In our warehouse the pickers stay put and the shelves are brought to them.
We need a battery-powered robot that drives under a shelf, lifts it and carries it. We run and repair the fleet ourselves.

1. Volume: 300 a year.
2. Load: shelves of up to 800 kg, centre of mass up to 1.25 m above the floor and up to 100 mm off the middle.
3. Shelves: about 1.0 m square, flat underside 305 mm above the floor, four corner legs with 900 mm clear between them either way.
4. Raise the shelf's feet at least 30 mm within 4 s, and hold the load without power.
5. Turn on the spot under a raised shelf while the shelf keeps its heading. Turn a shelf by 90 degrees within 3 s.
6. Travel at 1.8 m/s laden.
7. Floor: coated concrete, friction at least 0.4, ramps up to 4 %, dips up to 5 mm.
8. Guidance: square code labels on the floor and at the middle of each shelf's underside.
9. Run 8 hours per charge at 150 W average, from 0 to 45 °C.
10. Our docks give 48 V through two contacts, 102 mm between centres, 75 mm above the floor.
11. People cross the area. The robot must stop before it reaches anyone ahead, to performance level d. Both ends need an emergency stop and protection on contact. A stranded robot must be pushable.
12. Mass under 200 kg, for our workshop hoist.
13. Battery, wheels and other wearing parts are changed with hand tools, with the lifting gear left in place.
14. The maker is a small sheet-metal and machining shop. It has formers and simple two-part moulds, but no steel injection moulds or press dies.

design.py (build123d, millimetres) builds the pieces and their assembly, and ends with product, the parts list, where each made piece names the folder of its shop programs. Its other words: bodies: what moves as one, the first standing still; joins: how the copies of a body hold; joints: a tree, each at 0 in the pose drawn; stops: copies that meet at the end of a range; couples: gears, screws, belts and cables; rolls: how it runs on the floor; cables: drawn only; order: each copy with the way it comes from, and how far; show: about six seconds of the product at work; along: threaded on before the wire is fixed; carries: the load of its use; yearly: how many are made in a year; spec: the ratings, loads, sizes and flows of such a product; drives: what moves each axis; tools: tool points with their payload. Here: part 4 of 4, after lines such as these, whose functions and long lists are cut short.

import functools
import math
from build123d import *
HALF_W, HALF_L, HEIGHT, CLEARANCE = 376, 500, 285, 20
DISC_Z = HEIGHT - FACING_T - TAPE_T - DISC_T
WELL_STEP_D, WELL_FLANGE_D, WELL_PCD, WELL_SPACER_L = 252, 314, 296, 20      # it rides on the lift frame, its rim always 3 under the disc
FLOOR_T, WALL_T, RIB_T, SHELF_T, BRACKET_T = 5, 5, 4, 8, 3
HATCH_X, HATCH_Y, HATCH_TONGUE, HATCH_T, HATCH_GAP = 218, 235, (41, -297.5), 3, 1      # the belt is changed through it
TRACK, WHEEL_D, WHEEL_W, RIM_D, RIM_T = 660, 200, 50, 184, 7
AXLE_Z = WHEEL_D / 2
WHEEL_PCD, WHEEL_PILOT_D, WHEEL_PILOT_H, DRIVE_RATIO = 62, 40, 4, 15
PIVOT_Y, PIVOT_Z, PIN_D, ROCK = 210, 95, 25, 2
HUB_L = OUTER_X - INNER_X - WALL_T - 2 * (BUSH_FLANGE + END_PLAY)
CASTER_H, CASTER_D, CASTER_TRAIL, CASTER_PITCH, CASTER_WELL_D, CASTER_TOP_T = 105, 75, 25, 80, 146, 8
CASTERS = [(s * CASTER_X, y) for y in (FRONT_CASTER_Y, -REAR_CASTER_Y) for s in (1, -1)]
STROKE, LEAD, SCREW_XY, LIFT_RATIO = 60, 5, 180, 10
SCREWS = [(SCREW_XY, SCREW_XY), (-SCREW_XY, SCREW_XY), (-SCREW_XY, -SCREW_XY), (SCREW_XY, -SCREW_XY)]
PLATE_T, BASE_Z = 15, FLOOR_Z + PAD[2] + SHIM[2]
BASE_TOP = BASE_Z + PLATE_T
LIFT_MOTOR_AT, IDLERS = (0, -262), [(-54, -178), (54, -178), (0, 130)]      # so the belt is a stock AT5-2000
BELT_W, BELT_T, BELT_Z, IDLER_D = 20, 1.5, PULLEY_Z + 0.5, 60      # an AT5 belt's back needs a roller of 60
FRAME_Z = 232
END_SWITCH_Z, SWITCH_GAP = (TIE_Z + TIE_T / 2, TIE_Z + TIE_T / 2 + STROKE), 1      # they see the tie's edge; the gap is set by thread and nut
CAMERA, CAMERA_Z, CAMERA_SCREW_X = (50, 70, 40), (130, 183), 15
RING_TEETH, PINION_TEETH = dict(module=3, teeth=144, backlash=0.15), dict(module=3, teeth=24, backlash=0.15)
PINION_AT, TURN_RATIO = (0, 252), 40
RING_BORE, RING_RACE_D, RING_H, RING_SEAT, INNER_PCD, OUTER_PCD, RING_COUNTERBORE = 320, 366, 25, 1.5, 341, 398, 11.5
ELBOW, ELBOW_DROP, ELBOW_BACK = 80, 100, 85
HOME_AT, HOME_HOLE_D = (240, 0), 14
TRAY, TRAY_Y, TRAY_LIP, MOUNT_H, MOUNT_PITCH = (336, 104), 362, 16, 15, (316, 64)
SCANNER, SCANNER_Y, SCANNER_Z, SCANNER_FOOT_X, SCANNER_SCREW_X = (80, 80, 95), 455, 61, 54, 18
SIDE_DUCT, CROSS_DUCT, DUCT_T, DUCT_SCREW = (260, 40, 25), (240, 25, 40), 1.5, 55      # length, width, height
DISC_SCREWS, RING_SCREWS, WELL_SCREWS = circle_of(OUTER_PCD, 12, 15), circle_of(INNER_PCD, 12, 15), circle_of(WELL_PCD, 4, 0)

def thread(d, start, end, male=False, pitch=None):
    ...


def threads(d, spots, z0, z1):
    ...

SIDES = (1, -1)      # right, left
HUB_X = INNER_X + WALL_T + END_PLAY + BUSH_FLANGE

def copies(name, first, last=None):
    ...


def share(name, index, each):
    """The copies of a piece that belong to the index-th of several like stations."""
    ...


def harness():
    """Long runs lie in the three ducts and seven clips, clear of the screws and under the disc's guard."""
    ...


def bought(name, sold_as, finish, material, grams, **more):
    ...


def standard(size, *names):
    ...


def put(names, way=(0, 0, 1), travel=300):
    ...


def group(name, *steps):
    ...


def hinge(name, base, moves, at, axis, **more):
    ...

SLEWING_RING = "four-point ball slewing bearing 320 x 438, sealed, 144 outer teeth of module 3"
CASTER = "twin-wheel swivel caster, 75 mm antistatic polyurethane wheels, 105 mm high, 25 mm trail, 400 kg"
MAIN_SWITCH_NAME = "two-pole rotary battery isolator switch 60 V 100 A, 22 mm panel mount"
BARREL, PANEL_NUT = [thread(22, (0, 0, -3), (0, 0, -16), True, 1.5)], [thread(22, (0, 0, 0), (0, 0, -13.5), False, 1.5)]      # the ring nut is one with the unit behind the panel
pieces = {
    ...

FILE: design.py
    **bought("Slewing bearing inner ring", SLEWING_RING, "blackened steel", "steel", 4600),
    **bought("Slewing bearing gear ring", SLEWING_RING, "blackened steel", "steel", 7400, threads=threads(8, DISC_SCREWS, RING_H, RING_H - 16)),
    **bought("Caster top", CASTER, "zinc steel", "steel", 640),
    **bought("Caster fork", CASTER, "zinc steel", "steel", 520), **bought("Caster wheel", CASTER, "#8a2a1c plastic", "PA6", 420),
    **bought("Battery", "lithium iron phosphate battery pack 48 V 27 Ah, keyed steel case, with protection board and thermistors", "#2a4a86 paint", "steel", 14000),
    **bought("Servo amplifier", "servo amplifier 48 V, 20 A, 50 A peak, CANopen, with 24 V logic supply, quick-stop input, brake output and two-channel safe torque off", "black paint", "aluminium", 420),
    **bought("Fuse holder", "two-way fuse holder with lid, with a 60 A and a 30 A bolt-down fuse for 58 V", "black plastic", "PA6", 140),
    **bought("Contactor", "DC contactor 48 V 100 A, 24 V coil, with mirror contact, precharge and an auxiliary tap behind a self-resetting fuse", "grey plastic", "PA6", 320),
    **bought("Charge relay", "DC relay 48 V 40 A, 24 V coil, with mirror contact and a tap behind a self-resetting fuse", "grey plastic", "PA6", 150),
    **bought("Distribution block", "two-pole distribution block 100 A with 58 V branch fuses: 3 x 30 A, 2 x 15 A", "grey plastic", "PA6", 210),
    **bought("Brake chopper", "brake chopper 58 V with 1 ohm resistor, 50 W lasting, 3 kJ pulse, with thermal cut-out", "aluminium", "aluminium", 550),
    **bought("Converter", "DC/DC converter 48 V to 24 V 200 W, two inputs behind diodes, two fused outputs", "aluminium", "aluminium", 300),
    **bought("Safety controller", "programmable safety controller 24 V, PL d, with speed, direction and ramp monitor for two encoders, stop, safety edge, scanner and feedback inputs, "
             "and outputs for field choice, quick stop, torque off, brakes and two coils", "yellow plastic", "PA6", 420),
    **bought("Computer", "fanless industrial computer 24 V 15 W with Wi-Fi and amplifier", "aluminium", "aluminium", 420),
    **bought("Tray mount", "rubber mount 15 x 15, M4 socket and M4 stud cut to 5 mm", "black rubber", "rubber", 7,
             threads=[thread(4, (0, 0, 0), (0, 0, -FLOOR_T), True), thread(4, (0, 0, MOUNT_H), (0, 0, MOUNT_H - 7))]),
    **bought("Code camera", "code-reading camera with ring light, 24 V 3 W, Ethernet", "black paint", "aluminium", 170,
             threads=[thread(4, (s * CAMERA_SCREW_X, CAMERA[1] / 2, 0), (s * CAMERA_SCREW_X, CAMERA[1] / 2 - 8, 0)) for s in SIDES]),

    **bought("Laser scanner", "2D safety laser scanner 24 V 6 W, PL d, two safety outputs, eight switched fields to 5 m", "black plastic", "PC", 600, threads=threads(4, [(s * SCANNER_SCREW_X, 0) for s in SIDES], 0, 8)),
    **bought("Proximity switch", "inductive proximity switch M8 x 1, 24 V, PNP, 2 mm range, ferrous targets only", "steel", "stainless steel", 15, threads=[thread(8, (0, 0, 0), (0, 0, -45), True, 1)]),
    **bought("Emergency stop button", "emergency stop button, low 36 mm mushroom, 22 mm panel mount", "#d8283c plastic", "PA6", 30, threads=BARREL),
    **bought("Reset button", "low push button operator, 22 mm panel mount", "blue plastic", "PA6", 18, threads=BARREL),
    **bought("Brake release button", "low push button operator, 22 mm panel mount", "white plastic", "PA6", 18, threads=BARREL),
    **bought("Side duct", f"slotted wiring duct 40 x 25, {SIDE_DUCT[0]} long", "grey plastic", "PVC", 50),
    **bought("Cross duct", f"slotted wiring duct 25 x 40, {CROSS_DUCT[0]} long", "grey plastic", "PVC", 40),
    **bought("Cable clip", "cable clip DIN 3016, 15 mm, rubber lined", "zinc steel", "steel", 8),
    **bought("Skirt collar", "headed compression limiter M5, 8 x 3.3, head 16", "blackened steel", "steel", 2),
    **bought("Button contact unit", "two-pole switch contact unit 24 V 3 A with ring nut", "black plastic", "PA6", 30, threads=PANEL_NUT),
    **bought("Main switch knob", MAIN_SWITCH_NAME, "black plastic", "PA6", 20, threads=BARREL), **bought("Main switch", MAIN_SWITCH_NAME, "black plastic", "PA6", 190, threads=PANEL_NUT),
    **bought("Speaker", "loudspeaker 50 mm, 8 ohm 3 W", "black plastic", "ABS", 45, threads=threads(4, [(20, 20), (-20, -20)], 0, -6)),
    **bought("Aerial", "Wi-Fi whip antenna, right-angle, M6 bulkhead mount", "black plastic", "ABS", 15, threads=[thread(6, (0, 0, 0), (0, 0, -12), True)]),
    **bought("Dock sensor", "infrared docking sensor 5 V", "#0a0a0a plastic", "PC", 4),
    **bought("LED strip", "flexible LED light strip 24 V 7 W, with lead and keyed plug", "#ff9a55 plastic", "PVC", 20),
    **bought("Bumper switch", "ribbon switch for safety edges, 14 x 2, 24 V, with lead and keyed plug", "yellow plastic", "PVC", 35),
    **bought("Cable lug", "ring terminal M4 for 6 mm2", "steel", "copper", 0.3),      # its barrel is part of the cable
    **bought("Hatch spacer", "hexagon spacer M3 x 30, male and female", "zinc steel", "steel", 6,
             threads=[thread(3, (0, 0, 0), (0, 0, 7)), thread(3, (0, 0, BASE_Z - CLEARANCE - HATCH_T), (0, 0, BASE_Z - CLEARANCE - HATCH_T + 6), True)]),
    **bought("Well spacer", f"hexagon spacer M4 x {WELL_SPACER_L}, male and female", "zinc steel", "steel", 6,
             threads=[thread(4, (0, 0, 0), (0, 0, 7)), thread(4, (0, 0, WELL_SPACER_L), (0, 0, WELL_SPACER_L + 8), True)]),
    **standard("ISO4762 M3x6", "Board screw"), **standard("ISO4762 M4x6", "Terminal screw"),
    **standard("ISO4762 M4x8", "Camera screw", "Floor screw", "Tray screw", "Computer screw", "Scanner screw", "Speaker screw", "Contact screw", "Block screw", "Chopper screw",
               "Holder screw", "Well screw"),
    **standard("ISO4762 M5x16", "Reducer screw", "Motor screw", "Bracket screw"), **standard("ISO4762 M6x10", "Strap screw", "Clamp screw"),
    **standard("ISO4762 M6x20", "Wheel motor screw", "Housing screw", "Beam screw", "Turn reducer screw"), **standard("ISO4762 M6x25", "Frame screw", "Nut screw"),
    **standard("ISO4762 M8x16", "Caster screw"), **standard("ISO4762 M8x20", "Wheel reducer screw", "Wheel screw"), **standard("ISO4762 M8x25", "Ring screw"),
    **standard("ISO4762 M8x30", "Base screw", "Idler screw"), **standard("ISO10642 M8x20", "Disc screw"),
    **standard("ISO10642 M5x16", "Pulley screw", "Pinion screw"), **standard("ISO10642 M3x8", "Hatch screw"), **standard("ISO7380 M8x20", "End screw"),
    **standard("ISO7380 M5x12", "Skirt screw", "Shell screw"), **standard("CLINCH M5", "Shell nut"), **standard("CLINCH M4", "Computer nut"),
    **standard("ISO7380 M5x8", "Duct screw", "Clip screw"), **standard("ISO4035 M8x1", "Switch nut"), **standard("ISO4032 M6", "Aerial nut"), **standard("ISO2338 8x20", "Base dowel"),
    **standard("STANDOFF M3x10", "Board standoff"),
}
pieces["Lift frame"]["threads"] = [thread(8, (*HOME_AT, 0), (*HOME_AT, PLATE_T), False, 1)]
pieces["Switch bracket"]["threads"] = [thread(8, (0, 0, z - BASE_TOP), (BRACKET_T, 0, z - BASE_TOP), False, 1) for z in END_SWITCH_Z]

X, Y, Z, BELOW, BEHIND = (1, 0, 0), (0, 1, 0), (0, 0, 1), (0, 0, -1), (0, -1, 0)
SIDE_NAMES, CASTER_NAMES = ("right", "left"), ("front right caster", "front left caster", "rear right caster", "rear left caster")
bodies = {"chassis": ["Floor plate-1"]}
joints, couples, joins, stops, drives, order = [], [], [], [], [], []

# The chassis: MIG fillet welds, with the finished lift pads screwed to one flat jig; then the pivot holes are reamed in line, and it is powder-coated.
joins += [[name, "Floor plate-1", "weld"] for name in copies("Inner wall", 1, 2) + copies("Outer wall", 1, 2) + copies("Gusset", 1, 4) + copies("Lift pad", 1, 4)
          + ["Rear bulkhead-1", "Front bulkhead-1", "Battery bay-1", "Control bay-1"]]
joins += [[f"{wall}-{k}", other, "weld"] for k in (1, 2) for wall in ("Inner wall", "Outer wall") for other in ("Rear bulkhead-1", "Front bulkhead-1", f"Gusset-{k}")]
joins += [[f"Caster shelf-{k}", other, "weld"] for k in (1, 2) for other in ("Battery bay-1", "Rear bulkhead-1", f"Outer wall-{k}")]
joins += [["Battery bay-1", "Rear bulkhead-1", "weld"], ["Control bay-1", "Front bulkhead-1", "weld"], ["Duct seat-1", "Rear bulkhead-1", "weld"]]
joins += [[f"Lift pad-{k + 1}", f"Inner wall-{2 - k // 2}", "weld"] for k in range(4)]
joins += [[name, f"Outer wall-{k + 1}", "weld"] for k in (0, 1) for name in share("Lower standoff", k, 4) + share("Upper standoff", k, 4)]
joins += [["Base dowel-1", "Lift pad-4", "press"], ["Base dowel-2", "Lift pad-2", "press"], ["Floor window-1", "Belt hatch-1", "glue"]]
joins += [[f"Shell nut-{k + 1}", ("Rear bulkhead-1", "Front bulkhead-1")[k // 2], "press"] for k in range(4)]
order += [put("Floor plate-1"), put(copies("Inner wall", 1, 2)), put(["Rear bulkhead-1", "Front bulkhead-1"]), put(copies("Lift pad", 1, 4)), put(copies("Gusset", 1, 4)),
          put(copies("Outer wall", 1, 2)), put(["Battery bay-1", "Control bay-1"]), put(copies("Caster shelf", 1, 2) + ["Duct seat-1"])]
order += [put(share("Lower standoff", k, 4) + share("Upper standoff", k, 4), (s, 0, 0), 20) for k, s in enumerate(SIDES)]
order += [put(copies("Base dowel", 1, 2) + copies("Rocker buffer", 1, 4) + copies("Tray mount", 1, 4)), put(copies("Shell nut", 1, 4), BELOW, 20), put(copies("Base shim", 1, 4))]

# The lift: one motor turns four ball screws through one belt.
bodies["lift frame"] = (["Lift frame-1", "Slewing bearing inner ring-1", "Turn reducer-1", "Turn motor-1", "Turn motor brake-1", "Turn motor encoder-1", "Proximity switch-3", "Switch nut-3"]
                        + copies("Ball nut", 1, 4) + copies("Nut carrier", 1, 4) + copies("Guide bush", 1, 4) + copies("Nut screw", 1, 16) + copies("Frame screw", 1, 16)
                        + copies("Ring screw", 1, 12) + copies("Turn reducer screw", 1, 4) + copies("Motor screw", 5, 8) + ["Cable clip-5", "Clip screw-5", "Nut tie-1"]
                        + ["Centre well-1", "Camera window-1"] + copies("Well spacer", 1, 4) + copies("Well screw", 1, 4))
joints.append({"name": "lift", "type": "slide", "on": "chassis", "moves": "lift frame", "at": [0, 0, FRAME_Z], "axis": list(Z), "range": [0, STROKE]})
stops += [{"joint": "lift", "at": 0, "between": ["Guide bush-1", "Post buffer-1"]}, {"joint": "lift", "at": STROKE, "between": ["Ball nut-1", "Lift buffer-1"]}]
for k, at in enumerate(SCREWS):
    n = k + 1
    bodies[f"screw {n}"] = [f"{name}-{n}" for name in ("Ball screw", "Locknut", "Pulley key", "Screw pulley", "Pulley flange", "Pulley screw", "Lift buffer", "End washer", "End screw")] + share("Screw bearing inner ring", k, 2)
    joints.append(hinge(f"screw {n}", "chassis", f"screw {n}", (*at, BASE_TOP + 13), Z))
    couples.append({"follows": f"screw {n}", "drive": "lift", "ratio": -360 / LEAD, "between": [f"Ball screw-{n}", f"Ball nut-{n}"], "unit": True})
    joins += [[f"Guide bush-{n}", "Lift frame-1", "press"], [f"Lift buffer-{n}", f"End washer-{n}", "glue"], [f"Post buffer-{n}", f"Guide post-{n}", "glue"]]
    order += [group(f"housing {n}", put(f"Bearing housing-{n}"),
                    *[put([f"Screw bearing outer ring-{j}", f"Screw bearing inner ring-{j}"]) for j in (2 * n - 1, 2 * n)], put(f"Bearing circlip-{n}")),
              group(f"ball screw {n}", put([f"Ball screw-{n}", f"Ball nut-{n}"]), put(f"Lift buffer-{n}"), put(f"End washer-{n}"), put(f"End screw-{n}"))]
bodies["lift pulley"] = ["Lift reducer output-1", "Motor pulley-1", "Pulley flange-5", "Pulley screw-5"]
bodies["lift rotor"] = ["Lift motor rotor-1", "Lift reducer input-1"]
joints += [hinge(name, "chassis", name, (*LIFT_MOTOR_AT, z), Z) for name, z in (("lift pulley", BASE_TOP + 10), ("lift rotor", BASE_TOP + 110))]
couples += [{"follows": "lift pulley", "drive": "screw 3", "between": ["Motor pulley-1", "Screw pulley-3"], "belt": "Lift belt-1"},
            {"follows": "lift rotor", "drive": "lift pulley", "ratio": LIFT_RATIO, "between": ["Lift reducer input-1", "Lift reducer output-1"], "unit": True}]
for n, at in enumerate(IDLERS, 1):
    bodies[f"idler {n}"] = [f"Idler-{n}"]
    joints.append(hinge(f"idler {n}", "chassis", f"idler {n}", (*at, BELT_Z + BELT_W / 2), Z))
    couples.append({"follows": f"idler {n}", "drive": "lift pulley", "between": [f"Idler-{n}", "Motor pulley-1"], "belt": "Lift belt-1", "crossed": True})
drives.append({"joint": "lift", "by": ["Lift motor-1", "Lift motor rotor-1"], "rated": 11000, "peak": 14000, "speed": 25, "brake": True})
order += [group("lift gearmotor", put(["Lift reducer-1", "Lift reducer output-1", "Lift reducer input-1"]),
                put(["Lift motor-1", "Lift motor rotor-1", "Lift motor brake-1", "Lift motor encoder-1"]), put(copies("Motor screw", 1, 4))),
          group("lift unit", put("Lift base-1"), put(copies("Base beam", 1, 2)), put(copies("Beam screw", 1, 16), BELOW),
                put(copies("Guide post", 1, 4)), put(copies("End washer", 5, 8), BELOW), put(copies("End screw", 5, 8), BELOW),
                put(copies("Post buffer", 1, 4)), put("@lift gearmotor"), put(copies("Reducer screw", 1, 4), BELOW),
                *[put(f"@housing {n}") for n in (1, 2, 3, 4)], put(copies("Housing screw", 1, 16)), put(copies("Hatch spacer", 1, 8), BELOW),
                put("Switch bracket-1"), put(copies("Bracket screw", 1, 2)), put(copies("Switch nut", 1, 2), Y, 40), put(copies("Proximity switch", 1, 2), BEHIND, 60)),
          put("@lift unit"), put(copies("Base screw", 1, 8))]

# The wheel drives: each rocker shares its side's load between a driven wheel and a front caster.
for k, (name, at) in enumerate(zip(CASTER_NAMES, CASTERS)):
    bodies[name], bodies[name + " wheel"] = [f"Caster fork-{k + 1}"], [f"Caster wheel-{k + 1}"]
for k, (side, s) in enumerate(zip(SIDE_NAMES, SIDES)):
    n, out, inward = k + 1, (s, 0, 0), (-s, 0, 0)
    bodies[f"{side} rocker"] = ([f"{name}-{n}" for name in ("Rocker", "Rocker hub", "Caster plate", "Caster top", "Wheel reducer", "Wheel motor", "Wheel motor brake", "Wheel motor encoder")]
                                + share("Pivot bush", k, 2) + share("Wheel reducer screw", k, 6) + share("Wheel motor screw", k, 4) + share("Caster screw", k, 4))
    bodies[f"{side} wheel"] = [f"Wheel hub-{n}", f"Wheel tread-{n}", f"Wheel reducer output-{n}"] + share("Wheel screw", k, 6)
    bodies[f"{side} rotor"] = [f"Wheel motor rotor-{n}", f"Wheel reducer input-{n}"]
    joints += [hinge(f"{side} rocker", "chassis", f"{side} rocker", (s * (HUB_X + HUB_L / 2), PIVOT_Y, PIVOT_Z), X, range=[-ROCK, ROCK], holds_by="load"),
               hinge(f"{side} wheel", f"{side} rocker", f"{side} wheel", (s * TRACK / 2, 0, AXLE_Z), X),
               hinge(f"{side} rotor", f"{side} rocker", f"{side} rotor", (s * 150, 0, AXLE_Z), X)]
    stops += [{"joint": f"{side} rocker", "at": -ROCK, "between": [f"Rocker-{n}", f"Rocker buffer-{2 * n - 1}"]},
              {"joint": f"{side} rocker", "at": ROCK, "between": [f"Rocker-{n}", f"Rocker buffer-{2 * n}"]}]
    couples.append({"follows": f"{side} rotor", "drive": f"{side} wheel", "ratio": DRIVE_RATIO, "between": [f"Wheel reducer input-{n}", f"Wheel reducer output-{n}"], "unit": True})
    drives.append({"joint": f"{side} wheel", "by": [f"Wheel motor-{n}", f"Wheel motor rotor-{n}"], "rated": 32, "peak": 80, "speed": 1200, "brake": True})
    joins += [[f"Rocker hub-{n}", f"Rocker-{n}", "weld"], [f"Caster plate-{n}", f"Rocker-{n}", "weld"], [f"Wheel tread-{n}", f"Wheel hub-{n}", "overmould"],
              *[[name, f"Pivot pin-{n}", "snap"] for name in share("Pin circlip", k, 2)], *[[name, f"Rocker hub-{n}", "press"] for name in share("Pivot bush", k, 2)]]
    order += [group(f"{side} wheel", put(f"Wheel hub-{n}"), {"put": [f"Wheel tread-{n}"], "in_place": "poured"}),      # the tread is moulded onto the hub
              group(f"{side} drive unit", put(f"Rocker-{n}"), put(f"Rocker hub-{n}", out), put(f"Caster plate-{n}", BELOW), put(f"Pivot bush-{2 * n - 1}", inward), put(f"Pivot bush-{2 * n}", out),
                    put([f"Wheel reducer-{n}", f"Wheel reducer output-{n}", f"Wheel reducer input-{n}"], inward), put(share("Wheel reducer screw", k, 6), out),
                    put([f"{name}-{n}" for name in ("Wheel motor", "Wheel motor rotor", "Wheel motor brake", "Wheel motor encoder")], inward), put(share("Wheel motor screw", k, 4), inward)),
              put(f"@{side} drive unit"), put(f"Pivot pin-{n}", out), put(f"Pin circlip-{2 * n - 1}", inward, 8), put(f"Pin circlip-{2 * n}", out, 20),
              put(f"Wall strap-{n}"), put(share("Strap screw", k, 6), inward, 30), put(f"Side duct-{n}"), put(share("Duct screw", k, 2))]
for name, base, (x, y) in zip(CASTER_NAMES, ("right rocker", "left rocker", "chassis", "chassis"), CASTERS):
    joints += [hinge(name, base, name, (x, y, CASTER_H - 8), Z), hinge(name + " wheel", name, name + " wheel", (x, y - CASTER_TRAIL, CASTER_D / 2), X)]

# Supply and controls.
joins += [[name, "Electronics tray-1", "press"] for name in copies("Board standoff", 1, 8) + copies("Computer nut", 1, 2)]
joins += [["Dock sensor-1", "Contact block-1", "glue"], *[[name, "Battery clamp-1", "glue"] for name in copies("Battery pad", 1, 2)], ["Camera window-1", "Centre well-1", "glue"]]
order += [put(copies("Servo amplifier", 1, 4) + ["Fuse holder-1", "Charge relay-1", "Converter-1", "Safety controller-1", "Brake chopper-1", "Cross duct-1"]
              + [f"Cable clip-{n}" for n in (2, 4, 6, 7)]),
          {"put": ["Contactor-1", "Distribution block-1"], "path": [[0, 0, 80], [0, 20, 0], [0, 0, 220]]},
          group("tray", put("Electronics tray-1"), put(copies("Board standoff", 1, 8) + copies("Computer nut", 1, 2), BELOW), put(["Motion board-1", "Power board-1", "Computer-1"]),
                put(copies("Board screw", 1, 8) + copies("Computer screw", 1, 2))),
          {"put": ["@tray"], "path": [[0, 0, 5], [0, 42, 0], [0, 0, 300]]}, {"put": copies("Tray screw", 1, 4), "path": [[0, 0, 100], [0, 40, 0], [0, 0, 200]]},
          group("scanner", put("Scanner bracket-1"), put("Laser scanner-1"), put(copies("Scanner screw", 1, 2), BELOW)), put("@scanner"), put(copies("Floor screw", 1, 20)),
          put(copies("Chopper screw", 1, 2) + copies("Holder screw", 1, 2) + copies("Duct screw", 5, 6) + [f"Clip screw-{n}" for n in (2, 4, 6, 7)]),
          put(["Cable clip-1", "Cable clip-3"], Y, 30), put(["Clip screw-1", "Clip screw-3"], Y, 30),
          put(copies("Button contact unit", 1, 5) + ["Speaker-1", "Main switch-1"]), put("Emergency stop button-1", BEHIND, 60),
          put(["Emergency stop button-2"] + copies("Speaker screw", 1, 2) + copies("Aerial", 1, 2), Y, 60), put(copies("Aerial nut", 1, 2), BEHIND, 20),
          put(["Main switch knob-1", "Reset button-2", "Brake release button-1"], (-1, 0, 0), 60), put("Reset button-1", X, 60),
          group("charging port", put("Contact block-1"), put(copies("Charging contact", 1, 2) + ["Dock sensor-1"], BEHIND), put(copies("Contact screw", 1, 4) + copies("Cable lug", 1, 2), Y),
                put(copies("Terminal screw", 1, 2), Y)),
          put("@charging port", BEHIND), put(copies("Block screw", 1, 2), BEHIND),
          group("cameras", put("Camera bracket-1"), put(copies("Code camera", 1, 2), BEHIND), put(copies("Camera screw", 1, 4), Y)), put("@cameras"), put(copies("Bracket screw", 3, 4))]

# The turntable rides on the lift frame.
bodies["turntable"] = ["Slewing bearing gear ring-1", "Disc-1", "Disc guard-1", "Facing tape-1", "Disc facing-1"] + copies("Disc screw", 1, 12)
bodies["pinion"] = ["Pinion-1", "Turn reducer output-1", "Pinion cap-1", "Pinion screw-1"]
bodies["turn rotor"] = ["Turn motor rotor-1", "Turn reducer input-1"]
joints += [hinge("turntable", "lift frame", "turntable", (0, 0, DISC_Z - 15), Z), hinge("pinion", "lift frame", "pinion", (*PINION_AT, FRAME_Z - 10), Z),
           hinge("turn rotor", "lift frame", "turn rotor", (-ELBOW_BACK - 40, PINION_AT[1], FRAME_Z - ELBOW_DROP), X)]
couples += [{"follows": "pinion", "drive": "turntable", "ratio": -RING_TEETH["teeth"] / PINION_TEETH["teeth"], "between": ["Pinion-1", "Slewing bearing gear ring-1"]},
            {"follows": "turn rotor", "drive": "pinion", "ratio": TURN_RATIO, "between": ["Turn reducer input-1", "Turn reducer output-1"], "unit": True}]
drives.append({"joint": "turntable", "by": ["Turn motor-1", "Turn motor rotor-1"], "rated": 200, "peak": 300, "speed": 60, "brake": True})
joins += [["Disc guard-1", "Disc-1", "weld"], ["Facing tape-1", "Disc-1", "glue"], ["Disc facing-1", "Facing tape-1", "glue"]]
order += [group("turn gearmotor", put(["Turn reducer-1", "Turn reducer output-1", "Turn reducer input-1"]),
                put(["Turn motor-1", "Turn motor rotor-1", "Turn motor brake-1", "Turn motor encoder-1"], (-1, 0, 0)), put(copies("Motor screw", 5, 8), (-1, 0, 0))),
          group("head", put("Lift frame-1"), put(copies("Guide bush", 1, 4), BELOW), put("@turn gearmotor", BELOW), put(copies("Turn reducer screw", 1, 4)),
                put("Cable clip-5", BELOW), put("Clip screw-5", BELOW), put(copies("Nut carrier", 1, 4), BELOW), put(copies("Frame screw", 1, 16)),
                put("Nut tie-1", BELOW), *[put(f"@ball screw {n}", BELOW) for n in (1, 2, 3, 4)], put(copies("Nut screw", 1, 16), BELOW), put(copies("Well spacer", 1, 4)),
                put(["Slewing bearing inner ring-1", "Slewing bearing gear ring-1"]), put(copies("Ring screw", 1, 12)), put("Pinion-1"), put("Pinion cap-1"), put("Pinion screw-1"),
                put("Proximity switch-3"), put("Switch nut-3")),
          put("@head"),      # the posts lead it down in their greased bushes, and the screws' journals enter their bearings
          put(copies("Locknut", 1, 4), BELOW),      # each screw is held from above by the socket of its end screw
          put("Centre well-1"), put("Camera window-1"), put(copies("Well screw", 1, 4)),
          group("table", put("Disc-1"), put("Disc guard-1", BELOW)), put("@table"), put(copies("Disc screw", 1, 12)),      # the guard is stitch-welded on its inside
          put("Facing tape-1"), put("Disc facing-1")]      # the facing is a wearing part: it peels off to bare the disc's screws

# The belt goes on through the hatch while the frame rests on its four post buffers. That levels it, now and at each belt change:
# every screw is free to turn until the belt meshes, and half a tooth is 0.06 mm of height. The eccentrics are turned until the long runs ring at 100 Hz.
order += [{"put": copies("Pulley key", 1, 4), "path": [[10, 0, 0], [0, 0, -100]]},
          put(copies("Screw pulley", 1, 4) + ["Motor pulley-1"], BELOW), put("Lift belt-1", BELOW),
          *[{"put": [f"Idler stud-{n}", f"Idler-{n}"], "path": [[x, y, 0], [0, 0, -80]]} for n, (x, y) in enumerate(((-7, -12), (7, -12), (0, 8)), 1)],
          put(copies("Idler screw", 1, 3) + copies("Pulley flange", 1, 5), BELOW), put(copies("Pulley screw", 1, 5), BELOW)]

# Wheels, casters, the belt's hatch and the battery go in last, and so come out with only the covers off.
for k, (side, s) in enumerate(zip(SIDE_NAMES, SIDES)):
    order += [{"put": [f"@{side} wheel"], "path": [[s * (WHEEL_PILOT_H + 0.5), 0, 0], [0, 0, -250]]}, put(share("Wheel screw", k, 6), (s, 0, 0))]
for k in range(len(CASTERS)):
    order += [put([f"Caster {part}-{k + 1}" for part in ("top", "fork", "wheel")], BELOW), put(share("Caster screw", k, 4), BELOW)]
order += [group("hatch", put("Belt hatch-1"), put("Floor window-1")), put("@hatch", BELOW), put(copies("Hatch screw", 1, 8), BELOW),
          put("Battery-1"), group("clamp", put("Battery clamp-1"), put(copies("Battery pad", 1, 2), BELOW)), put("@clamp"), put(copies("Clamp screw", 1, 2))]

# The covers.
for n, (skirt, out, inward) in enumerate((("Rear skirt-1", BEHIND, Y), ("Front skirt-1", Y, BEHIND)), 1):
    joins += [[f"{name}-{n}", skirt, "glue"] for name in ("Light diffuser", "Bumper switch", "Bumper")] + [[f"LED strip-{n}", f"Light diffuser-{n}", "glue"]]
    order += [group(f"skirt {n}", put(skirt), put(f"Light diffuser-{n}", out), put(f"LED strip-{n}", inward), put(f"Bumper switch-{n}", out), put(f"Bumper-{n}")),
              put(f"@skirt {n}", out, 550)]
order += [put(share(name, k, 4), (s, 0, 0), 30) for name in ("Skirt collar", "Skirt screw") for k, s in enumerate((1, -1, -1, 1))]
order += [put("Top shell-1"), put(copies("Shell screw", 1, 4))]

# Rails
#   48 V, 60 A, 10 mm2: battery, main fuse, the main switch's first pole, contactor, distribution block. Behind its branch fuses, two-core cables feed the wheel amplifiers and
#       the brake chopper (30 A, 4 mm2) and the lift and turn amplifiers (15 A, 1.5 mm2). The chopper takes what a full, cold or switched-off battery can't.
#   48 V, 30 A, 6 mm2: charging contacts, charge relay, the main switch's second pole, charge fuse, the battery's charge terminals. The pack switches its plus; its minus is common.
#       With the main switch off, the battery feeds nothing beyond it, even through a welded relay.
#   48 V, 5 A, 1.5 mm2: the converter's two inputs, from the fused taps on the contactor's battery side and on the charge relay's contact side.
#       So the dock, or a service pack held to the contacts, wakes a robot whose battery is flat; the diodes keep the contacts dead otherwise.
#   24 V, 3 A: the converter's first output; the power board shares it out to the computer, safety controller, light strips, charge relay and proximity switches.
#       The computer passes it on to both cameras.
#   24 V, 4 A: its second output, by way of the safety controller: the scanner, the amplifiers' logic and encoders (never cut), the four brakes and the contactor's coil.
#   5 V, 1 A: the power board's converter, for the motion board and the dock sensor. 3.3 V: the motion board's regulator.
# Drivers and inputs
#   Right wheel, lift, left wheel and turn motor: servo amplifiers 1 to 4. Phases and brake run in an orange cable (wheels: 3 x 4 + 2 x 0.5 mm2 for 20 A, 50 at the peak;
#       lift and turn: 3 x 1.5 + 2 x 0.5 mm2 for 11 A, 20 at the peak), the encoder in a green one. Lift and turntable keep their place without power.
#   Both wheel encoders' second outputs, the scanner's two safety outputs, both stop buttons, both bumper switches and both reset buttons: the safety controller (yellow).
#       One ten-core yellow cable runs from it through all four amplifiers: quick stop, both safe-torque-off channels and the brakes' 24 V.
#   Speed and field: the controller alone chooses the scanner's field, from the two wheels' measured speeds. Up to 0.3, 0.8, 1.3, 1.8 and 2.1 m/s it reaches 0.35, 1.1, 2.3, 4 and 5 m ahead.
#       Each holds the worst stop: laden, down 5 %, after 0.3 s, on the spring brakes and rolling drag alone (4.2 m from full speed). The shortest is no wider than the robot, so it passes between a shelf's legs.
#       The robot backs only into its dock, whose approach is marked as a hazard zone: the controller trips above 0.01 m/s backwards, and above 0.3 m/s at the wheels in a spin.
#   Every stop starts on the quick-stop inputs (0.8 m/s2) and is told to the motion board. The controller watches the ramp. At standstill, or as soon as a wheel lags the ramp,
#       it opens both safe-torque-off channels and cuts the brakes' 24 V.
#   The scanner's stop clears itself: the contactor stays in, and 2 s after the field is free the robot flashes, sounds and goes on.
#       A stop button, a bumper or a speed or ramp fault also drops the contactor, and latches until its mirror contact has reported back and a reset button on either side is pressed.
#   Charge relay: the power board asks for it, and the safety controller passes that on to the coil only at standstill. It reads the relay's mirror contact, and allows no travel while it is shut.
#   Brake release button: while it is held, it feeds the two wheel brakes alone, on a core of the yellow cable, with the torque still off; the robot can then be pushed.
#   Lift down, lift up and home switches, dock sensor: the motion board (black), which stops the lift if the switches and the encoder disagree, as with a broken belt.
#   Cameras and the scanner's data: the computer (blue), with its speaker and two aerials.
#   CAN (violet): computer, motion board, the four amplifiers, the battery's protection board.
cables = harness()

product = {
    "name": "Warehouse shelf-lifting mobile robot, 800 kg",
    "yearly": 300,
    "pieces": pieces, "bodies": bodies, "joins": joins, "joints": joints, "stops": stops, "couples": couples, "drives": drives, "cables": cables, "order": order,
    "tools": [{"on": "Disc facing-1", "at": [0, 0, HEIGHT], "payload_kg": 800}],
    "carries": [{"on": ["Disc facing-1"], "newtons": 7850}],
    "rolls": {"along": list(Y), "wheels": [[f"{side} wheel", f"Wheel tread-{n}"] for n, side in enumerate(SIDE_NAMES, 1)]
              + [[f"{name} wheel", f"Caster wheel-{n}"] for n, name in enumerate(CASTER_NAMES, 1)]},
    "show": [{"light": True, "seconds": 0.3}, {"move": {"roll": 600}, "seconds": 1.4}, {"move": {"lift": STROKE}, "seconds": 2.4},
             {"move": {"turntable": 90}, "seconds": 1.6}, {"move": {"roll": 0}, "seconds": 1.4}, {"move": {"lift": 0}, "seconds": 2.4}],
    "spec": {"size": [765, 1025, HEIGHT], "grams": 180000, "volts": 48, "watts": 150, "run_hours": 8, "celsius": [0, 45]},
}
